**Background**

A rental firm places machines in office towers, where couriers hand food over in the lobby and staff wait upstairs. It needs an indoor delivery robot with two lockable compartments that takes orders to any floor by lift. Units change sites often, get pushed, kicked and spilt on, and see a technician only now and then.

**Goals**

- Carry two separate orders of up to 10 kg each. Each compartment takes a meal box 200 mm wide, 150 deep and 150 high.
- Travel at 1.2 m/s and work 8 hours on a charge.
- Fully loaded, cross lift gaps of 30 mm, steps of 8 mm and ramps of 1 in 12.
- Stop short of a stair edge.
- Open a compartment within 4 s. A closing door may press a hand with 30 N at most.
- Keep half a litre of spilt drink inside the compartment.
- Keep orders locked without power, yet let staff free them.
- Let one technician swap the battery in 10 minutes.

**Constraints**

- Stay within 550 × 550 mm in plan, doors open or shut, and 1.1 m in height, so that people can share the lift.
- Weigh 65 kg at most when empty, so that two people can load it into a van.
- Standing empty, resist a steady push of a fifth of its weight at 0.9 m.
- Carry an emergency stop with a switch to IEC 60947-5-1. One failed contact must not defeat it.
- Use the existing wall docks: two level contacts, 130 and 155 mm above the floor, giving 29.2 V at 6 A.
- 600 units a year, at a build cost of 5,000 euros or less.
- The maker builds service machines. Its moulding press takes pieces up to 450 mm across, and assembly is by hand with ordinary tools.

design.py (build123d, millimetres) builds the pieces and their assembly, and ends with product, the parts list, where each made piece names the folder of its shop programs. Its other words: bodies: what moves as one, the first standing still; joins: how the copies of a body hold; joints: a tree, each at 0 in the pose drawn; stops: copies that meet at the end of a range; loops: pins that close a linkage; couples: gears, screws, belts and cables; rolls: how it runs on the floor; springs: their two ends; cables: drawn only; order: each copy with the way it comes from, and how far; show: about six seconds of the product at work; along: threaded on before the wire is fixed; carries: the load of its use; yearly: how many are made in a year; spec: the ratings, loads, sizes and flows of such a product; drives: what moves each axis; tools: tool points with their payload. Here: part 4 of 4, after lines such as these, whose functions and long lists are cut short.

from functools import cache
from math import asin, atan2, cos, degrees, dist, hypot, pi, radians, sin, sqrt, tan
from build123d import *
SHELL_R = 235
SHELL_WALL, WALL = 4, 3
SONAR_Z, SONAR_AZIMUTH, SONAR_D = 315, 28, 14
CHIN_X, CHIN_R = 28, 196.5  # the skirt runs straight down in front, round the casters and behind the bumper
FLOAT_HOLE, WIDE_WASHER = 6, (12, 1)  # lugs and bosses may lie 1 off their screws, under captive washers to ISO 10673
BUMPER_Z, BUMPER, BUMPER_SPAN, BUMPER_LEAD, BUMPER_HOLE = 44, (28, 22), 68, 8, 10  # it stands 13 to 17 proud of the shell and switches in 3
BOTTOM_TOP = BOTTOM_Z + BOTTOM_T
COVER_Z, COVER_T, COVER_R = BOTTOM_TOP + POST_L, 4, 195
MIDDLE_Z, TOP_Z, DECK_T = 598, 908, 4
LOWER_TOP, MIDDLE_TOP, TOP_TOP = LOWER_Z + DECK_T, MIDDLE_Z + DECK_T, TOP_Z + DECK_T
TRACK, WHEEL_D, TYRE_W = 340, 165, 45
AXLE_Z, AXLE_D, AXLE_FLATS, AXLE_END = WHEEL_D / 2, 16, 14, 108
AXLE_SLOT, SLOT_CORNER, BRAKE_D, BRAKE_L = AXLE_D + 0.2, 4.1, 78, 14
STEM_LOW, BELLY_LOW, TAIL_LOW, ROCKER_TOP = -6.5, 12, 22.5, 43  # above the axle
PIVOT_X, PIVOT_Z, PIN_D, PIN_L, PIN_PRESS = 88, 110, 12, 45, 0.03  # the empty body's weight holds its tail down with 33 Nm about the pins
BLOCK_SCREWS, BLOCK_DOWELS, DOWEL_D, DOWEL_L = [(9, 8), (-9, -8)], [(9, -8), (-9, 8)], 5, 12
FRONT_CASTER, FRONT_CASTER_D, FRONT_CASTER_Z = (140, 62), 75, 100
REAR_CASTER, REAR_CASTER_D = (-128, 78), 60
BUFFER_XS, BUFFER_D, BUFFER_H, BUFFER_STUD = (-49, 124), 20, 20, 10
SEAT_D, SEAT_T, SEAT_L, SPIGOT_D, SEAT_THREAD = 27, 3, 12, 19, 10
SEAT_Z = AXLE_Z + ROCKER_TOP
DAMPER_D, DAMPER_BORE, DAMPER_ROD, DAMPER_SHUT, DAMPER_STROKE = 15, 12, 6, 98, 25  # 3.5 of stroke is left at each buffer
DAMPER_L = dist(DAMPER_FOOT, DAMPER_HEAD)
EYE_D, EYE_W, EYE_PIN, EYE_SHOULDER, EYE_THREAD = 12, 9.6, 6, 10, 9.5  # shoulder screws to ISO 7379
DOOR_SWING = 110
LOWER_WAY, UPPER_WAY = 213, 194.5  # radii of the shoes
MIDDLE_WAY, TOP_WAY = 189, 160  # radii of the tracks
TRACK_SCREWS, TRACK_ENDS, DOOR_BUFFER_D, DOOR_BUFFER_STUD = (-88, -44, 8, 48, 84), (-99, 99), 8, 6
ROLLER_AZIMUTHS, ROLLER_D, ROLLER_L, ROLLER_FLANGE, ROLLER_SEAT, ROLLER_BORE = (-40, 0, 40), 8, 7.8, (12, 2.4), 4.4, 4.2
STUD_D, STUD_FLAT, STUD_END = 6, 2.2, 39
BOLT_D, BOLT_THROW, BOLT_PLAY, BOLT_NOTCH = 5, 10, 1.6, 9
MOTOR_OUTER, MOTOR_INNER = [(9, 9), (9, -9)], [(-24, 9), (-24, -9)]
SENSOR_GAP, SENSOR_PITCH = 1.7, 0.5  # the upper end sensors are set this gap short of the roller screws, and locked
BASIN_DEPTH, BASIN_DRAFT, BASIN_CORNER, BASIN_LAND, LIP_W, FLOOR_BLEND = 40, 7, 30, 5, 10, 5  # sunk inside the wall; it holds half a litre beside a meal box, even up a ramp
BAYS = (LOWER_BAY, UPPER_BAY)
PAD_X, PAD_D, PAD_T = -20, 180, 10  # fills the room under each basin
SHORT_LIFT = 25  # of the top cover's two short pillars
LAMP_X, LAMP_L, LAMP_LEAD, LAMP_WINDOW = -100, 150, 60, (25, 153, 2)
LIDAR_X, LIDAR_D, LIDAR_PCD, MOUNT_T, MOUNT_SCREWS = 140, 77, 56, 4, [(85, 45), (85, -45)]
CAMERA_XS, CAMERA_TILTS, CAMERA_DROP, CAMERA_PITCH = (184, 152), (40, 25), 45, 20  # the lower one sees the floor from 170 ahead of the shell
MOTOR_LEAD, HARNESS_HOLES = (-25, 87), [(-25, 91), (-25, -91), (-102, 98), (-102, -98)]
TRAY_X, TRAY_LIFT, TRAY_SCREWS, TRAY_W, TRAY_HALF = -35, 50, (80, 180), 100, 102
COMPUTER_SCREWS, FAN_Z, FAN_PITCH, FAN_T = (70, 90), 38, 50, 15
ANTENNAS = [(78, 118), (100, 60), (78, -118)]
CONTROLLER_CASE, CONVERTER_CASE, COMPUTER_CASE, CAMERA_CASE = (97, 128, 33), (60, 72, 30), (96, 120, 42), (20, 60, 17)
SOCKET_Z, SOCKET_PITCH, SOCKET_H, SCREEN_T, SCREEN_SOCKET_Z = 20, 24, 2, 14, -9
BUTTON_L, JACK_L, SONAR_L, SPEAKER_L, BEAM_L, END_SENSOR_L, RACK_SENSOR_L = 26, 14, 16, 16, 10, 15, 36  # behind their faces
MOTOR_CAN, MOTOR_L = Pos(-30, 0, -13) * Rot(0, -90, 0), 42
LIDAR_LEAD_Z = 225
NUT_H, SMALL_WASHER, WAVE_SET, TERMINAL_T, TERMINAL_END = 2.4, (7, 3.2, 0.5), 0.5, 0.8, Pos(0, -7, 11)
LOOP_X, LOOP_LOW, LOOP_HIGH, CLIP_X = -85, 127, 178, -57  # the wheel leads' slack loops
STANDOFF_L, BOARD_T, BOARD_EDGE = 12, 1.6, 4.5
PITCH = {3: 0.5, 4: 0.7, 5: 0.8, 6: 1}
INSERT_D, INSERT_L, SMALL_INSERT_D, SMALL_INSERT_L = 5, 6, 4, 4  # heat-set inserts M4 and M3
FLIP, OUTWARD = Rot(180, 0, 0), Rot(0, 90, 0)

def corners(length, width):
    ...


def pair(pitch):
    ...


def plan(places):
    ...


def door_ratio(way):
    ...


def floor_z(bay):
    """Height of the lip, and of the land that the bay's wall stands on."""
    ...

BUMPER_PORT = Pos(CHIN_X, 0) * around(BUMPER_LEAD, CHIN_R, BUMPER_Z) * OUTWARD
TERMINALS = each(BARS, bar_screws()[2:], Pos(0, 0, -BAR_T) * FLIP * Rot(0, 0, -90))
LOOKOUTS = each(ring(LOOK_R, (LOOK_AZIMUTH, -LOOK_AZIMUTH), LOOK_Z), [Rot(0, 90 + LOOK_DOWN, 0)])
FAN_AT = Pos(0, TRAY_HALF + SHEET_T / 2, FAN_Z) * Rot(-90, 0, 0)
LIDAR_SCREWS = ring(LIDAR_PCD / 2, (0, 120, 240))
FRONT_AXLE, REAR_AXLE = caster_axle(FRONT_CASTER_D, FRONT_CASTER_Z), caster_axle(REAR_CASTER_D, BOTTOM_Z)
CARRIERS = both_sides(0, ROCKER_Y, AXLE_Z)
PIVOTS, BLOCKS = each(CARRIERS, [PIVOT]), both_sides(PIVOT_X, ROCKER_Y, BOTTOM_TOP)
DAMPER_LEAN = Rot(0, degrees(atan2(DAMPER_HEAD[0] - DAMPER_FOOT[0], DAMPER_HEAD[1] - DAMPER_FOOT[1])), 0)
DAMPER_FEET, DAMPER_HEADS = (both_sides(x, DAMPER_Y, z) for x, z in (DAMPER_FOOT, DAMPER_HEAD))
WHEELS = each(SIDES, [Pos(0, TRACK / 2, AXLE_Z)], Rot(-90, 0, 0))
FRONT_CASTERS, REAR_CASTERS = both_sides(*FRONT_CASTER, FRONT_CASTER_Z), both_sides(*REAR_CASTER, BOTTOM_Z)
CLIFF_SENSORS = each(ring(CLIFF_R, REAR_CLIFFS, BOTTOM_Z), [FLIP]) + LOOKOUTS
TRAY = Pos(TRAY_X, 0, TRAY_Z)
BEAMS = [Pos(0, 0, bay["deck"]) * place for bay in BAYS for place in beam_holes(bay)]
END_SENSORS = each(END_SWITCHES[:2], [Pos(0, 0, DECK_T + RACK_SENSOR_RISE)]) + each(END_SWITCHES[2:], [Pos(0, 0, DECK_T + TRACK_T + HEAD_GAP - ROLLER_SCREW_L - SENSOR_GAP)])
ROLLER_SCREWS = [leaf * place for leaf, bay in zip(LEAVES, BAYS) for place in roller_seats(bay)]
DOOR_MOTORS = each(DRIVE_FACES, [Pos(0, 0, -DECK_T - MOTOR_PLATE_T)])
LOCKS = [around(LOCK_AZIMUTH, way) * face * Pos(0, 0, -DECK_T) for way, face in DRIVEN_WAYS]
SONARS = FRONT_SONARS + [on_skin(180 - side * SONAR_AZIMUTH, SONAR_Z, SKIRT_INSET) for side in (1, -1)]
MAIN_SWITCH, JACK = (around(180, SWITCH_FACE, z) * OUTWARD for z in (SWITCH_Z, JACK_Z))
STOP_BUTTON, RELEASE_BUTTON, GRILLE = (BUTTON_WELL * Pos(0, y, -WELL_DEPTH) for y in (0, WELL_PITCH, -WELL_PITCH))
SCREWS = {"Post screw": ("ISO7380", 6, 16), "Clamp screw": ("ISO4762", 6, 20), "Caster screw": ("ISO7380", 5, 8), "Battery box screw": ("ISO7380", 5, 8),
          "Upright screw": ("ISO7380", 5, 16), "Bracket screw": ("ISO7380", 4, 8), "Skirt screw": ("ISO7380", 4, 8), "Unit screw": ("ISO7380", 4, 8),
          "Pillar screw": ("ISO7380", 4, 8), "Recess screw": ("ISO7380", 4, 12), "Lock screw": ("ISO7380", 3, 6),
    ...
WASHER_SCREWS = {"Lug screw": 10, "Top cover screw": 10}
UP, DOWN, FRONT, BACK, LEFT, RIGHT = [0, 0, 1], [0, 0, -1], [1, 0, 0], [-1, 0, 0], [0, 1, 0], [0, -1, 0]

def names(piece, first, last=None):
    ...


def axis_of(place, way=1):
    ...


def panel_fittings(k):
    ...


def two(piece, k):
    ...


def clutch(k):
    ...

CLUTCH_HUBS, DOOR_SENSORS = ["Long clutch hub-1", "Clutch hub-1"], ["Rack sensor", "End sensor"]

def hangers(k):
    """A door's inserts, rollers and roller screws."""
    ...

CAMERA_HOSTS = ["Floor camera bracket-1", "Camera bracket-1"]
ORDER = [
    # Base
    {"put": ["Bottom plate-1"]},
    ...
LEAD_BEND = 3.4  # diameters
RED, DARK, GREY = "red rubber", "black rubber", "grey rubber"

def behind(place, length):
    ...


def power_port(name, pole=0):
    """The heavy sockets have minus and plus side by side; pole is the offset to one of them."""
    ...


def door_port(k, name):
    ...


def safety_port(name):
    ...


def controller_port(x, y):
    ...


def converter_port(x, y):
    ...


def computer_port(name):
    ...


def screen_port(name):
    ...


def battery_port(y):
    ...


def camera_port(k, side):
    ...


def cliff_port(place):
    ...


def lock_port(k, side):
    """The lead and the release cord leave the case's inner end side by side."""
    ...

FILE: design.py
def antenna_port(k):
    return behind(Pos(*ANTENNAS[k], TOP_TOP + 5) * OUTWARD, 6)


def lead(d, finish, start, end, runs, *via, rides_on="chassis"):
    """Runs straight out of both ports, then by way of rounded corners. Up to the end of its second bend it rides on the body named."""
    path = [start.position, (start * Pos(0, 0, runs[0])).position, *map(Vector, via), (end * Pos(0, 0, runs[1])).position, end.position]
    radius, points = LEAD_BEND * d, [(start.position, start.z_axis.direction)]
    for before, corner, after in zip(path, path[1:], path[2:]):
        come, go = (corner - before).normalized(), (after - corner).normalized()
        half = radians(come.get_angle(go)) / 2
        middle = [(corner + (go - come).normalized() * radius * (1 / cos(half) - 1), (come + go).normalized())] if half > pi / 8 else []
        back = max(radius * tan(half), 0.5)
        points += [(corner - come * back, come), *middle, (corner + go * back, go)]
    points.append((end.position, -end.z_axis.direction))
    return {"d": d, "finish": finish, "through": [[rides_on if k < 7 else "chassis", list(at), list(way)] for k, (at, way) in enumerate(points)]}


def wheel_lead(side, carrier):
    """Phases, Hall sensors and encoder leave the hollow axle, and hang in a loop that takes up the suspension's travel."""
    x, y = MOTOR_LEAD
    return lead(6, DARK, Pos(0, side * AXLE_END, AXLE_Z) * Rot(side * 90, 0, 0), controller_port(1, side), (AXLE_END - y, y - CONTROLLER_CASE[1] / 2 - SOCKET_H),
                *[(x, side * y, z) for x, z in ((0, LOOP_LOW), (LOOP_X, LOOP_LOW), (LOOP_X, LOOP_HIGH), (x, LOOP_HIGH))], rides_on=carrier)


def brake_lead(side, name):
    root = Pos(0, side * (TRACK - TYRE_W - BRAKE_L) / 2, AXLE_Z) * Rot(0, -45, 0) * Pos(0, 0, BRAKE_D / 2)
    return lead(3, DARK, root, power_port(f"{name} brake"), (40, 12),
                *[(x, side * y, z) for x, y, z in ((-50, 140, 168), (-107, 103, 190), (-107, 103, 238))], rides_on=f"{name} carrier")


def upper_beam_lead(name, side, run, trunk_y):
    """Goes down the trunk and lies on the floor behind the bay's wall, well away from the door's gear."""
    return lead(2.5, GREY, door_port(1, name), behind(BEAMS[2 if side > 0 else 3], BEAM_L), (run, 9),
                (-59 - run, 68 + run, 921), (128 + run, 68 + run, 921), (128 + run, trunk_y + 16, 921), (138, trunk_y, 921), (138, trunk_y, 659),
                *[(x, side * y, z) for x, y, z in ((154, 36, 659), (129, 91, 659), (91, 129, 659), (10, 148, 659), (-62, 153.5, 725))])


def rear_cliff_lead(name, k, run, y):
    """Passes outside the rims of both plates, beside the battery's way out."""
    side = (1, -1)[k]
    return lead(2.5, GREY, safety_port(name), cliff_port(CLIFF_SENSORS[k]), (run, 10), (0, y, 339), (-170, y, 339), (-198, side * 80, 290), (-198, side * 80, 62))


def apron_sonar_lead(name, k, side):
    """Hangs in a loop that lets the apron stand 150 off."""
    return lead(3, GREY, safety_port(name), behind(SONARS[k], SONAR_L), (14, 14),
                *[(x, side * y, z) for x, y, z in ((11, 37, 307), (-85, 37, 307), (-135, 62, 290), (-160, 116, 290), (-160, 116, 225), (-171, 91, 225))])


def outer_antenna_lead(k, side):
    return lead(1.8, DARK, screen_port(f"antenna {k + 1}"), antenna_port(k), (9, 17), *[(x, side * y, 917) for x, y in ((11, 60), (11, 74), (90, 74), (90, 92), (55, 92))])


CABLES = [
    wheel_lead(1, "left carrier"), wheel_lead(-1, "right carrier"), brake_lead(1, "left"), brake_lead(-1, "right"),
    # Pack, minus and plus, 4 mm2; its CAN lead
    lead(4.5, DARK, battery_port(-13.6), power_port("battery", -3.6), (44, 17), (-195, -54, 247)),
    lead(4.5, RED, battery_port(-6.4), power_port("battery", 3.6), (38, 22), (-185, -46, 252)),
    lead(3, GREY, battery_port(12), power_port("pack"), (35, 16), (-182, -28, 243)),
    # Drive rail to the wheel controller, 4 mm2
    lead(4.5, DARK, power_port("wheels", -3.6), controller_port(-1, 1) * Pos(3.6, 0), (17, 31), (-138, 97, 247), (-126, 97, 230)),
    lead(4.5, RED, power_port("wheels", 3.6), controller_port(-1, 1) * Pos(-3.6, 0), (17, 17), (-80, 83, 246)),
    # Main switch and charging jack, with loops that let the apron stand off while they are plugged; charging bars
    lead(3.5, DARK, behind(MAIN_SWITCH, BUTTON_L), power_port("switch"), (15, 21), (-189, 22, 140), (-189, 52, 140), (-186, 52, 248)),
    lead(4, DARK, behind(JACK, JACK_L), power_port("jack"), (15, 23), (-201, 0, 122), (-172, -10, 122), (-182, -10, 195), (-182, -10, 253)),
    lead(3, DARK, TERMINALS[0] * TERMINAL_END, power_port("charge", -2.5), (30, 12), (186, 36, 137), (186, 36, 184), (165, 20, 184), (110, -94, 184), (-104, -94, 184), (-104, -94, 241)),
    lead(3, RED, TERMINALS[1] * TERMINAL_END, power_port("charge", 2.5), (14, 12), (206, -18, 190), (110, -94, 190), (-99, -94, 190), (-99, -94, 241)),
    # Supply and CAN to the door boards and the safety board; the stop button and the release button. Every lead to the top cover lies in a loop that lets it lift 150
    lead(5, DARK, power_port("upper door"), door_port(1, "bus"), (20, 69), (19, 26, 246), (19, 26, 320), (129, 26, 320), (129, 26, 925)),
    lead(5, DARK, power_port("lower door"), door_port(0, "bus"), (20, 25), (19, -62, 246), (19, -62, 289), (104, -121, 289)),
    lead(5, DARK, power_port("safety"), safety_port("bus"), (101, 116)),
    lead(4, RED, power_port("stop"), behind(STOP_BUTTON, BUTTON_L), (94, 14), (-85, 19, 321), (129, 19, 321), (129, 19, 945), (130, -80, 945), (75, -80, 930)),
    lead(2.5, DARK, power_port("release"), behind(RELEASE_BUTTON, BUTTON_L), (84, 10), (-90, -16, 311), (128, -4, 311), (128, -4, 936), (118, -65, 936), (88, -65, 936), (88, 18, 936)),
    # Converter: 24 V in; 12 V to fan, computer and screen
    lead(5, DARK, power_port("converter"), converter_port(1, -1), (92, 80)),
    lead(2.5, DARK, converter_port(-1, -1), TRAY * FAN_AT * Pos(30, 0, FAN_T / 2) * OUTWARD, (13, 19)),
    lead(4, DARK, converter_port(-1, 1), computer_port("power"), (16, 19), (119, 123, 267), (119, -75, 267), (-37, -75, 267)),
    lead(4, DARK, converter_port(1, 1), screen_port("power"), (31, 25), (134, 27, 322), (134, 27, 936), (82, 33, 936), (82, 92, 936), (36, 92, 936), (26, 36, 936)),
    # Computer: screen, cameras, lidar, wheel controller and CAN
    lead(4, GREY, computer_port("screen"), screen_port("data"), (19, 22), (-12, -75, 272), (112, -75, 272), (127, -12, 272),
         *[(x, y, 922) for x, y in ((127, -12), (120, -85), (52, -85), (52, -12), (22, -12))]),
    lead(3.5, GREY, computer_port("upper camera"), camera_port(1, -1), (14, 14), (-30, -76, 317), (-30, 11, 317), (133, 11, 317), (133, 11, 843), (133, -44, 843)),
    lead(3.5, GREY, computer_port("lower camera"), camera_port(0, -1), (20, 14), (16, -82, 282), (16, 7, 282), (16, 7, 316), (134, 7, 316), (134, 7, 533), (163, -44, 533)),
    lead(3.5, DARK, computer_port("lidar"), behind(Pos(LIDAR_X, 0, LIDAR_LEAD_Z) * OUTWARD, LIDAR_D / 2), (18, 84), (18, -80, 271), (18, -80, 225)),
    lead(3, GREY, computer_port("wheels"), controller_port(-1, -1), (15, 39), (-49, -105, 282)),
    lead(3, GREY, computer_port("safety"), safety_port("computer"), (12, 12), (-47, -74, 327)),
    # Safety board: ultrasonic sensors, cliff sensors and bumper
    lead(3, GREY, safety_port("sonar 1"), behind(SONARS[0], SONAR_L), (60, 20)),
    lead(3, GREY, safety_port("sonar 2"), behind(SONARS[1], SONAR_L), (60, 20)),
    apron_sonar_lead("sonar 3", 2, 1), apron_sonar_lead("sonar 4", 3, -1),
    lead(2.5, GREY, safety_port("cliff 1"), cliff_port(LOOKOUTS[0]), (26, 12), (120, 34, 324), (130, 45, 306)),
    rear_cliff_lead("cliff 2", 0, 12, -12), rear_cliff_lead("cliff 3", 1, 12, -24),
    lead(2.5, GREY, safety_port("cliff 4"), cliff_port(LOOKOUTS[1]), (26, 12), (130, -45, 306)),
    lead(2.5, GREY, safety_port("bumper"), BUMPER_PORT * FLIP, (19, 10),
         (103, 54, 269), (103, 111, 269), (5, 111, 269), (5, 111, 240), (-25, 96, 228), (-25, 96, 192), (185, 80, 192), (195, 75, 130), (213, 26, 116)),
    # Lower door: motor with encoder, end sensors, light beam and lamp
    lead(4, DARK, door_port(0, "motor"), DOOR_MOTORS[0] * MOTOR_CAN * Pos(0, 0, MOTOR_L), (43, 9), (-50, -91, 329)),
    lead(2.5, GREY, door_port(0, "shut"), behind(END_SENSORS[0], RACK_SENSOR_L), (106, 34), (-75, -136, 301), (-75, 61, 301), (-110, 100, 301)),
    lead(2.5, GREY, door_port(0, "open"), behind(END_SENSORS[1], RACK_SENSOR_L), (91, 10), (179, -133, 325)),
    lead(2.5, GREY, door_port(0, "sender"), behind(BEAMS[0], BEAM_L), (16, 12.5), (15, -141, 334), (-70, -74, 334), (-70, 152, 334), (-70, 152, 469), (-85, 161, 469)),
    lead(2.5, GREY, door_port(0, "receiver"), behind(BEAMS[1], BEAM_L), (22, 12.5), (0, -150, 336), (-70, -150, 336), (-70, -150, 469), (-85, -161, 469)),
    lead(2.5, DARK, door_port(0, "lamp"), Pos(LAMP_X, LAMP_LEAD, MIDDLE_Z), (23, 10), (8, -127, 322), (127, 16, 322), (127, 16, 608), (64, 92, 608), (-100, 92, 608)),
    # Upper door: motor with encoder, end sensors, light beam and lamp
    lead(4, DARK, door_port(1, "motor"), DOOR_MOTORS[1] * MOTOR_CAN * Pos(0, 0, MOTOR_L), (22, 6), (-81, -33, 925), (-36, -33, 925)),
    lead(2.5, GREY, door_port(1, "shut"), behind(END_SENSORS[2], END_SENSOR_L), (18, 15), (-86, 18, 936), (-86, 82, 936)),
    lead(2.5, GREY, door_port(1, "open"), behind(END_SENSORS[3], END_SENSOR_L), (17, 10), (12, 23, 929), (138, 23, 929)),
    upper_beam_lead("sender", -1, 15, 1), upper_beam_lead("receiver", 1, 10, 15),
    lead(2.5, DARK, door_port(1, "lamp"), Pos(LAMP_X, LAMP_LEAD, TOP_Z), (12, 17)),
    # Locks. The release cord runs from one to the other: pulled behind the apron, it draws both bolts of a dead robot
    lead(3, DARK, door_port(0, "lock"), lock_port(0, -1), (12, 12), (91, -167, 300), (40, -142, 296), (-92, -142, 296), (-92, 122, 296)),
    lead(3, DARK, door_port(1, "lock"), lock_port(1, 1), (12, 25), (1, 75, 926)),
    lead(2, RED, lock_port(1, -1), lock_port(0, 1), (16, 25), (-50, 96, 930), (0, 96, 930), (45, 22, 914), (100, 13, 914), (116, 8, 918), (128, 4, 918), (128, 4, 337), (60, 22, 337), (-80, 95, 338)),
    # Top: speaker and antennas
    lead(2.5, DARK, screen_port("speaker"), behind(GRILLE, WALL + SPEAKER_L), (21, 12), (22, -36, 931)),
    outer_antenna_lead(0, 1), outer_antenna_lead(2, -1),
    lead(1.8, DARK, screen_port("antenna 2"), antenna_port(1), (21, 14), (22, -16, 967), (22, -16, 917), (80, -45, 917)),
]


# ---------------------------------------------------------------- Product

WHITE, BLACK, PALE, WARM = "#ecece8 plastic", "#141414 plastic", "#dedcd8 plastic", "#fff4dc plastic"
MADE = [  # material, finish, pieces
    ("ABS", WHITE, ["Front shell", "Left panel", "Right panel", "Shell hook", "Shell lug", "Seam tab"]),
    ("ABS", BLACK, ["Apron", "Left skirt", "Right skirt", "Front skirt", "Top cover", "Recess floor", "Recess roof", "Recess wall",
                    "Band", "Switch plate", "Contact pad", "Sensor bar", "Apron peg"]),
    ("ABS", PALE, ["Lower bay floor", "Upper bay floor"]),
    ("ABS", WARM, ["Lower bay wall", "Upper bay wall"]),
    ("PC-ABS", "#2a2a2e plastic", ["Lower leaf", "Upper leaf"]),
    ("PC", "clear", ["Lower pane", "Upper pane", "Diffuser"]),  # the diffuser is opal
    ("acetal (POM)", PALE, ["Roller", "Spring seat"]),
    ("acetal (POM)", BLACK, ["Door shoe"]),
    ("foam", "dark grey foam", ["Floor pad", "Battery pad", "Screen tape"]),
    ("mild steel S235", "dark grey paint", ["Bottom plate", "Cover plate", "Lower deck"]),
    ("structural steel S355", "zinc steel", ["Axle clamp", "Caster arm"]),
    ("steel DC01", "zinc steel", ["Battery box", "Battery stop", "Skirt bracket", "Apron bracket", "Camera bracket", "Floor camera bracket", "Computer tray"]),
    ("stainless steel 304", "steel", ["Pressure plate"]),
    ("free-cutting steel 11SMnPb30", "blackened steel", ["Post", "Clutch hub", "Long clutch hub"]),
    ("spring steel", "steel", ["Spring"]),
    ("mild steel S235", "white paint", ["Middle deck"]),  # overhangs its uprights with a full bay, and carries the lower door
    ("aluminium 5052-H32", "white paint", ["Top deck"]),
    ("aluminium 5052-H32", "aluminium", ["Lidar mount", "Motor plate"]),
    ("aluminium 6061-T6", "aluminium", ["Wheel carrier", "Pivot block", "Damper anchor"]),
    ("aluminium 6063-T6", "aluminium", ["Lower upright", "Upper upright", "Middle track", "Top track"]),
    ("phosphor bronze", "bronze", ["Sleeve"]),
    ("brass C360", "brass", ["Pinion"]),
    ("brass C260", "nickel", ["Charging bar"]),
    ("FR4", "green", ["Power board", "Safety board", "Door board"]),
]


def thread(male, d, pitch, start, end, at=(0, 0)):
    return {"male": male, "d": d, "pitch": pitch, "from": [*at, start], "to": [*at, end]}


def unit(name, material, finish, grams, *threads):
    return {"bought": name, "material": material, "finish": finish, "grams": grams, "threads": list(threads)}


def tapped_m3(points, depth=7):
    return [thread(False, 3, PITCH[3], 0, depth, point) for point in points]


def pillar(length):
    return unit(f"hexagon spacer M4 x {length}, male-female", "steel", "zinc steel", length / 3, thread(True, 4, PITCH[4], 0, -6), thread(False, 4, PITCH[4], length, length - 10))


HUB = "hub motor 6.5 inch, brushless, 24 V 200 W, 5 Nm, with Hall sensors, 4096-count encoder and spring-applied 5 Nm brake"
CASTER, LARGE_CASTER = (f"twin-wheel swivel castor {d} mm, ball race, polyurethane, 50 kg" for d in (REAR_CASTER_D, FRONT_CASTER_D))
GEARMOTOR = "worm gear motor 24 V 10 W, 30:1, 135 rpm, 0.25 Nm, self-locking, with Hall encoder"
DAMPER = f"hydraulic damper {DAMPER_D} x {DAMPER_STROKE} stroke, with eyes, acting both ways, 4.5 N s/mm, 800 N"
LOCK = f"solenoid drop bolt 24 V 6 W, spring-thrown {BOLT_THROW} mm, with bolt switch and cord release"
BOUGHT = {
    **{name: {"bought": f"{standard} M{d}x{length}"} for name, (standard, d, length) in SCREWS.items()},
    "Set screw": {"bought": "ISO4026 M3x4"}, "Bar nut": {"bought": "ISO4032 M3"}, "Clinch nut": {"bought": "CLINCH M4"}, "Small clinch nut": {"bought": "CLINCH M3"},
    "Large clinch nut": {"bought": "CLINCH M5"}, "Standoff": {"bought": f"STANDOFF M3x{STANDOFF_L}"}, "Insert": {"bought": "INSERT M4x6"}, "Small insert": {"bought": "INSERT M3x4"},
    "Pivot pin": {"bought": f"ISO2338 {PIN_D}x{PIN_L}"}, "Dowel": {"bought": f"ISO2338 {DOWEL_D}x{DOWEL_L}"},
    "Bar washer": {"bought": "ISO7089 M3"}, "Wave washer": {"bought": "DIN137 M3"}, "Clutch nut": {"bought": f"ISO7040 M{STUD_D}"},
    **{name: unit(f"button head screw M4 x {length} with captive wide washer", "steel", "blackened steel", 2.2, thread(True, 4, PITCH[4], 0, WIDE_WASHER[1] - length))
       for name, length in WASHER_SCREWS.items()},
    "Side skirt screw": unit("extra-low head socket screw M4 x 8", "steel", "blackened steel", 1.2, thread(True, 4, PITCH[4], 0, -8)),
    "Damper screw": unit(f"shoulder screw {EYE_PIN} x {EYE_SHOULDER}, M5, with locking patch", "steel", "blackened steel", 6, thread(True, 5, PITCH[5], 0, -EYE_THREAD)),
    "Damper barrel": unit(DAMPER, "steel", "black paint", 60), "Damper rod": unit(DAMPER, "steel", "chrome", 20),
    "Door lock": unit(LOCK, "steel", "zinc steel", 65), "Lock bolt": unit(LOCK, "stainless steel 304", "steel", 5),
    "Clutch lining": unit("friction washer 8.2 x 14 x 1.5, resin-bonded lining, friction 0.3 to 0.4", "phenolic laminate", "#5a4632 plastic", 0.3),
    "Disc spring": {**unit("disc spring 12.5 x 6.2 x 0.3, 0.6 high, 50 N at 0.43", "spring steel", "blackened steel", 0.2), "flexible": True},
    "Long pillar": pillar(TRAY_LIFT), "Short pillar": pillar(SHORT_LIFT),
    "Roller screw": unit("shoulder screw 4 x 8, M3, with locking patch", "steel", "blackened steel", 2, thread(True, 3, PITCH[3], 0, -SMALL_INSERT_L)),
    "Wheel stator": unit(HUB, "steel", "steel", 1950), "Wheel rotor": unit(HUB, "aluminium", "aluminium", 1300),
    "Wheel bearing": unit(HUB, "steel", "steel", 35), "Tyre": unit(HUB, "rubber", "black rubber", 400),
    "Caster plate": unit(CASTER, "steel", "zinc steel", 120), "Caster fork": unit(CASTER, "steel", "blackened steel", 130), "Caster wheel": unit(CASTER, "PA6", "dark grey plastic", 70),
    "Front caster plate": unit(LARGE_CASTER, "steel", "zinc steel", 120), "Front caster fork": unit(LARGE_CASTER, "steel", "blackened steel", 200),
    "Front caster wheel": unit(LARGE_CASTER, "PA6", "dark grey plastic", 105),
    "Door motor": unit(GEARMOTOR, "steel", "zinc steel", 160, *tapped_m3(MOTOR_INNER + MOTOR_OUTER, -7)), "Door motor shaft": unit(GEARMOTOR, "steel", "steel", 20),
    "Rocker buffer": unit("polyurethane buffer 20 x 20, 90 Shore A, with M6 stud", "rubber PU", "black rubber", 14, thread(True, 6, PITCH[6], 0, -BUFFER_STUD)),
    "Door buffer": unit("rubber buffer 8 x 8 with M3 stud", "rubber NR", "black rubber", 1, thread(True, 3, PITCH[3], 0, -DOOR_BUFFER_STUD)),
    "Lower soft edge": unit("self-adhesive sponge strip, 210 long", "rubber EPDM", "black rubber", 4),
    "Upper soft edge": unit("self-adhesive sponge strip, 250 long", "rubber EPDM", "black rubber", 5),
    "Lower jamb seal": unit("self-adhesive pile strip 20 x 8, 205 long", "felt", "black felt", 5),
    "Upper jamb seal": unit("self-adhesive pile strip 20 x 4.5, 265 long", "felt", "black felt", 4),
    "Cable clip": unit("self-adhesive stand-off clip for 6 mm cable", "PA6", "black plastic", 2),
    "Ring terminal": unit("right-angle crimp ring terminal M3, 1.5 mm2", "copper", "tin", 1),
    "Lead grommet": unit("push-in grommet 22 x 19", "rubber NBR", "black rubber", 1),
    "Small grommet": unit("push-in grommet 14 x 12 x 4", "rubber NBR", "black rubber", 0.4),
    "Trunk grommet": unit("push-in oval grommet 64 x 20", "rubber NBR", "black rubber", 2),
    "Battery": unit("LiFePO4 battery pack 25.6 V 20 Ah, 30 A peak, with protection (BMS), thermistor and CAN", "ABS", "#2458a8 plastic", 5400),

    "Wheel controller": unit("two-channel brushless servo controller 24 V, 2 x 15 A, CAN, with brake chopper", "aluminium", "black paint", 450),
    "Converter": unit("DC-DC converter 24 V to 12 V 6 A", "aluminium", "aluminium", 280),
    "Computer": unit("navigation computer 12 V 20 W with inertial unit", "aluminium", "dark grey paint", 850, *tapped_m3(plan(corners(*COMPUTER_SCREWS)))),
    "Fan": unit("fan 60 x 15, 12 V 1.5 W", "PBT-GF30", "black plastic", 40),
    "Lidar": unit("2D lidar, 30 m, 5 V 2 W, USB", "PC", "black plastic", 190, *tapped_m3(plan(LIDAR_SCREWS))),
    "Depth camera": unit("depth camera 5 V 2 W, USB", "aluminium", "black paint", 45, *tapped_m3(plan(pair(CAMERA_PITCH)))),
    "Cliff sensor": unit("time-of-flight cliff sensor 3.3 V, range 0.01 to 6 m", "ABS", "black plastic", 6),
    "Ultrasonic sensor": unit("ultrasonic sensor M14 x 1, 24 V, RS485", "ABS", BLACK, 8, thread(True, SONAR_D, 1, 0, -12)),
    "Sensor nut": unit("panel ring nut M14 x 1", "brass", "nickel", 3, thread(False, SONAR_D, 1, 0, 3)),
    "Beam sensor": unit("through-beam sensor head 6 mm, 24 V, with plug-in lead", "ABS", "light grey plastic", 3),
    "End sensor": unit("inductive proximity sensor M5 x 0.5, 15 long, 24 V, NPN, flush, range 2.5 mm", "stainless steel 304", "steel", 2,
                       thread(True, 5, SENSOR_PITCH, -END_SENSOR_L, 0)),
    "Rack sensor": unit("diffuse photoelectric sensor M5 x 0.5, 36 long, 24 V, NPN, range 50 mm", "stainless steel 304", "steel", 3,
                        thread(True, 5, SENSOR_PITCH, -RACK_SENSOR_L, 0)),
    "End sensor nut": unit("lock nut M5 x 0.5", "brass", "nickel", 0.5, thread(False, 5, SENSOR_PITCH, 0, 2.5)),
    "Bumper": unit("self-adhesive safety edge sensor, 670 long, cushioned over the middle 240", "rubber EPDM", "black rubber", 140),
    "LED strip": unit("self-adhesive constant-current LED strip, warm white, 24 V 1.5 W", "PC", "#ffe2a8 plastic", 4),
    "Touchscreen": unit("7 inch touchscreen computer 12 V 8 W with 4G, Wi-Fi and elevator radio", "glass", "#08080c plastic", 420),
    "Speaker": unit("speaker 40 mm, 8 ohm 2 W", "steel", "black paint", 30),
    "Antenna": unit("stub antenna with M5 x 0.5 stud", "ABS", "black plastic", 10, thread(True, 5, SENSOR_PITCH, 0, -DECK_T)),
    "Main switch": unit("latching push switch 22 mm, 24 V 5 A", "PC", "#b01e1e plastic", 25, thread(True, 22, 1, 0, -16)),
    "Stop button": unit("emergency stop switch 22 mm, latching, two NC contacts, 24 V 3 A", "PC", "#c8201a plastic", 45, thread(True, 22, 1, 0, -16)),
    "Release button": unit("push switch 22 mm, 24 V 3 A", "PC", "grey plastic", 25, thread(True, 22, 1, 0, -16)),
    "Button nut": unit("panel ring nut M22 x 1", "brass", "nickel", 4, thread(False, 22, 1, 0, 3)),
    "Charging jack": unit("DC charging socket 5.5 x 2.5, 30 V 8 A", "brass", "nickel", 5, thread(True, 8, 0.75, 0, -12)),
    "Jack nut": unit("panel nut M8 x 0.75", "brass", "nickel", 0.6, thread(False, 8, 0.75, 0, 2)),
}


def joined(how, host, *pieces):
    return [[piece, host, how] for piece in pieces]


def hinge(name, on, at, axis, **more):
    return {"name": name, "type": "hinge", "on": on, "moves": name, "at": list(at.position), "axis": axis, **more}


def slide(name, on, at, travel):
    return {**hinge(name, on, at, axis_of(at), range=travel), "type": "slide"}


def rocker_stop(buffer_x, underside):
    """Degrees that the rocker turns until its underside meets a buffer's far edge."""
    reach, drop = abs(buffer_x - PIVOT_X) + BUFFER_D / 2, PIVOT_Z - BOTTOM_TOP - BUFFER_H
    return degrees(atan2(drop, reach) - asin((PIVOT_Z - underside) / hypot(drop, reach)))


NOSE_UP, NOSE_DOWN = -rocker_stop(BUFFER_XS[0], AXLE_Z + TAIL_LOW), rocker_stop(BUFFER_XS[1], FRONT_CASTER_Z)
CASTERS = [("Front caster", 1, "left carrier", FRONT_CASTERS[0], FRONT_AXLE), ("Front caster", 2, "right carrier", FRONT_CASTERS[1], FRONT_AXLE),
           ("Caster", 1, "chassis", REAR_CASTERS[0], REAR_AXLE), ("Caster", 2, "chassis", REAR_CASTERS[1], REAR_AXLE)]
WHEEL_SIDES = [(1, "left"), (2, "right")]
DOORS = [(1, "lower", LOWER_WAY), (2, "upper", TOP_WAY)]
DOOR_FORCE = 14  # newtons at the leaf's edge, at which the door board, reading its shunt, reverses the motor


def both(joint, to, seconds):
    return {"move": {f"{level} {joint}": to for _, level, _ in DOORS}, "seconds": seconds}


product = {
    "name": "Indoor delivery robot with two compartments",
    "yearly": 600,
    "pieces": {**{name: {"folder": name.lower().replace(" ", "_"), "material": material, "finish": finish} for material, finish, pieces in MADE for name in pieces}, **BOUGHT},
    "bodies": {
        "chassis": ["Bottom plate-1"],
        **{f"{side} carrier": [*[f"{piece}-{k}" for piece in ("Wheel carrier", "Axle clamp", "Wheel stator", "Caster arm", "Front caster plate", "Spring seat", "Seat screw", "Damper screw")],
                               *two("Clamp screw", k), *two("Sleeve", k), *two("Arm screw", k), *names("Caster screw", 4 * k + 5, 4 * k + 8)]
           for k, side in WHEEL_SIDES},
        **{f"{side} damper {part}": [f"Damper {part}-{k}"] for k, side in WHEEL_SIDES for part in ("barrel", "rod")},
        **{f"{side} wheel": [f"Wheel rotor-{k}", f"Tyre-{k}", *names("Wheel bearing", 2 * k - 1, 2 * k)] for k, side in WHEEL_SIDES},
        **{f"caster swivel {k}": [f"{piece} fork-{copy}"] for k, (piece, copy, *_) in enumerate(CASTERS, 1)},
        **{f"caster wheel {k}": [f"{piece} wheel-{copy}"] for k, (piece, copy, *_) in enumerate(CASTERS, 1)},
        **{f"{level} door": [f"{level.title()} leaf-1", f"{level.title()} soft edge-1", *hangers(k)[0], *hangers(k)[2]] for k, level, _ in DOORS},
        # Pinion and clutch hub turn as one until a hand forces the door
        **{f"{level} pinion": [CLUTCH_HUBS[k - 1], f"Door motor shaft-{k}", f"Set screw-{k}", *clutch(k)] for k, level, _ in DOORS},
        **{f"{level} bolt": [f"Lock bolt-{k}"] for k, level, _ in DOORS},
        **{f"roller {k}": [f"Roller-{k}"] for k in range(1, len(ROLLER_SCREWS) + 1)},
    },
    "joins": [
        *joined("press", "Wheel carrier-1", *names("Sleeve", 1, 2)), *joined("press", "Wheel carrier-2", *names("Sleeve", 3, 4)),
        *[[f"Clinch nut-{k + 1}", host, "press"] for k, host in enumerate(names("Apron bracket", 1, 2) + names("Skirt bracket", 1, 7))],
        *joined("press", "Computer tray-1", *names("Clinch nut", 10, 13)), *[[f"Small clinch nut-{k + 1}", CAMERA_HOSTS[k // 2], "press"] for k in range(4)],
        *[join for k in (1, 2) for join in joined("press", f"Pivot block-{k}", f"Pivot pin-{k}", *two("Dowel", k))],
        *joined("press", "Battery stop-1", *names("Large clinch nut", 1, 2)), *joined("press", "Sensor bar-1", *names("Small insert", 1, 4)),
        *[join for k, level, _ in DOORS for join in joined("press", f"{level.title()} leaf-1", *hangers(k)[0])], *joined("press", "Band-1", *names("Small insert", 11, 13)),
        *joined("press", "Cover plate-1", *names("Standoff", 1, 5), *names("Lead grommet", 1, 4)),
        *joined("press", "Lower deck-1", *names("Standoff", 6, 13), "Trunk grommet-1", *names("Small grommet", 1, 2)), *joined("press", "Middle deck-1", "Trunk grommet-2", "Small grommet-3"),
        *joined("press", "Top deck-1", *names("Standoff", 14, 17), "Trunk grommet-3", "Small grommet-4"),
        *joined("press", "Top cover-1", *names("Insert", 1, 3)),
        *joined("glue", "Battery-1", *names("Battery pad", 1, 2)), *joined("glue", "Recess wall-1", "Recess floor-1", "Recess roof-1"),
        *joined("glue", "Battery box-1", *names("Cable clip", 1, 2)), *joined("glue", "Lower deck-1", "Floor pad-1"),
        *joined("glue", "Middle deck-1", "Floor pad-2", "LED strip-1", "Diffuser-1"), *joined("glue", "Top deck-1", "LED strip-2", "Diffuser-2"),
        *joined("glue", "Lower bay wall-1", "Lower bay floor-1", *names("Beam sensor", 1, 2)), *joined("glue", "Upper bay wall-1", "Upper bay floor-1", *names("Beam sensor", 3, 4)),
        *joined("glue", "Lower leaf-1", "Lower soft edge-1"), *joined("glue", "Upper leaf-1", "Upper soft edge-1"),
        *joined("glue", "Apron-1", "Switch plate-1", *names("Apron peg", 1, 2)), *joined("glue", "Front skirt-1", "Bumper-1"),
        *joined("glue", "Left panel-1", *panel_fittings(1)), *joined("glue", "Right panel-1", *panel_fittings(2)),
        *joined("glue", "Front shell-1", *names("Shell hook", 7, 10), *names("Shell lug", 5, 6), "Lower pane-1", "Upper pane-1"),
        *joined("glue", "Top cover-1", "Screen tape-1", "Speaker-1"), *joined("glue", "Screen tape-1", "Touchscreen-1"),
    ],
    "joints": [
        *[hinge(f"{side} suspension", "chassis", PIVOTS[k - 1], LEFT, moves=f"{side} carrier", range=[NOSE_UP, NOSE_DOWN]) for k, side in WHEEL_SIDES],
        *[hinge(f"{side} damper barrel", "chassis", DAMPER_HEADS[k - 1], LEFT) for k, side in WHEEL_SIDES],
        *[slide(f"{side} damper rod", f"{side} damper barrel", DAMPER_FEET[k - 1] * DAMPER_LEAN, [DAMPER_L - DAMPER_SHUT - DAMPER_STROKE, DAMPER_L - DAMPER_SHUT]) for k, side in WHEEL_SIDES],
        *[hinge(f"{side} wheel", f"{side} carrier", WHEELS[k - 1], LEFT) for k, side in WHEEL_SIDES],
        *[hinge(f"caster swivel {k}", body, place, UP) for k, (*_, body, place, _) in enumerate(CASTERS, 1)],
        *[hinge(f"caster wheel {k}", f"caster swivel {k}", place * axle, LEFT) for k, (*_, place, axle) in enumerate(CASTERS, 1)],
        # A door has no pin: its three rollers run in an arc track about this axis, with rubber buffers just past each end
        *[hinge(f"{level} door", "chassis", Pos(0, 0, floor_z(BAYS[k - 1])), UP, range=[-DOOR_SWING, 0], after={f"{level} bolt": -BOLT_THROW}) for k, level, _ in DOORS],
        *[slide(f"{level} bolt", "chassis", LOCKS[k - 1], [-BOLT_THROW, 0]) for k, level, _ in DOORS],
        *[hinge(f"{level} pinion", "chassis", DOOR_MOTORS[k - 1], UP) for k, level, _ in DOORS],
        *[hinge(f"roller {k}", "lower door" if k <= len(ROLLER_AZIMUTHS) else "upper door", place, UP) for k, place in enumerate(ROLLER_SCREWS, 1)],
    ],
    "stops": [stop for k, side in WHEEL_SIDES for stop in (
        {"joint": f"{side} suspension", "at": NOSE_UP, "between": [f"Wheel carrier-{k}", f"Rocker buffer-{2 * k - 1}"]},
        {"joint": f"{side} suspension", "at": NOSE_DOWN, "between": [f"Caster arm-{k}", f"Rocker buffer-{2 * k}"]})],
    "loops": [{"between": [f"{side} damper rod", f"{side} carrier"], "at": list(DAMPER_FEET[k - 1].position), "axis": LEFT} for k, side in WHEEL_SIDES],
    "couples": [{"follows": f"{level} pinion", "drive": f"{level} door", "ratio": door_ratio(way), "between": [f"Pinion-{k}", f"{level.title()} leaf-1"]} for k, level, way in DOORS],
    "springs": [{"copy": f"Spring-{k}", "from": [f"{side} carrier", [x, y, SEAT_Z + SEAT_T]], "to": ["chassis", [x, y, COVER_Z - SEAT_T]]} for (k, side), (x, y) in zip(WHEEL_SIDES, plan(CARRIERS))],
    "drives": [
        *[{"joint": f"{side} wheel", "by": [f"Wheel stator-{k}", f"Wheel rotor-{k}"], "rated": 5, "peak": 12, "speed": 834, "brake": True} for k, side in WHEEL_SIDES],
        *[{"joint": f"{level} door", "by": [f"Door motor-{k}", f"Door motor shaft-{k}"], "rated": 2, "peak": DOOR_FORCE * way / 1000, "speed": 39} for k, level, way in DOORS],
        # A bolt is drawn only while its door starts to open or comes shut; without power a shut door stays locked.
        *[{"joint": f"{level} bolt", "by": [f"Door lock-{k}", f"Lock bolt-{k}"], "rated": 2, "peak": 5, "speed": 100} for k, level, _ in DOORS],
    ],
    "rolls": {"along": FRONT, "wheels": [*[[f"{side} wheel", f"Tyre-{k}"] for k, side in WHEEL_SIDES], *[[f"caster wheel {k}", f"{piece} wheel-{copy}"] for k, (piece, copy, *_) in enumerate(CASTERS, 1)]]},
    "tools": [{"on": f"{level.title()} bay floor-1", "at": [PAD_X, 0, floor_z(BAYS[k - 1]) - BASIN_DEPTH], "payload_kg": 10} for k, level, _ in DOORS],
    "carries": [{"on": [f"{level.title()} bay floor-1"], "newtons": 100} for _, level, _ in DOORS],
    # Rails: the pack gives 25.6 V, 20 A (30 A peak), through the 30 A fuse and the main relay, whose coil the main switch feeds.
    #   24 V logic, 7.5 A fuse: the converter, on an XT30, and four branches on 3 A plugs, each with its own fuse on the power board: safety board with ultrasonic sensors (1 A),
    #     each door board with lamp, lock, end sensors and beam (1 A), and the stop button with the relay coils and the brakes (2 x 0.27 A; 1.5 A).
    #   24 V drive, behind two stop relays in series: wheel controller (2 x 8 A, 15 A peak) and, through a 2 A fuse, the door bridges (0.5 A each).
    #   12 V, 6 A, from the converter: computer, fan, touchscreen. 5 V from the computer's USB: lidar, depth cameras. 3.3 V on the boards: cliff sensors, door encoders.
    #   29.2 V, 6 A, from the charging bars or the jack, each through diodes of its own, then a 10 A fuse: neither the pack nor the jack can make the bars live.
    # Stop: two channels, each with one of the button's contacts, a transistor of the safety board (bumper, cliff sensors, watchdog), a stop relay and a brake relay.
    #   Their contacts are in series, so either channel alone cuts the drives and drops the brakes; suppressor diodes let coils and brakes fall at once.
    #   A relay of its own, also behind the button, charges the controller through a resistor at the start only. The board reads the button, the drive rail and the brake rail,
    #   and closes one channel at a time at every start, so it finds any welded relay. It keeps the relays out until the stop is reset on the screen.
    #   The release button, while held, lifts the brakes straight from the pack, with all else off.
    # Wheel motors with their Hall sensors and encoders go to the wheel controller; each door's motor, encoder, lock, end sensors, beam and lamp to its door board.
    "cables": CABLES,
    "order": ORDER,
    "show": [{"light": True, "seconds": 0.3}, both("bolt", -BOLT_THROW, 0.1), both("door", -DOOR_SWING, 2.85), both("bolt", 0, 0.1),
             {"move": {"roll": 600}, "seconds": 1.5}, both("bolt", -BOLT_THROW, 0.1), both("door", 0, 2.85), both("bolt", 0, 0.1)],
    "spec": {"size": [SHELL_R + CHIN_X + CHIN_R + BUMPER[0], 2 * SHELL_R, 1000], "volts": 25.6, "watts": 60, "run_hours": 8,
             "grams": 55000},
}
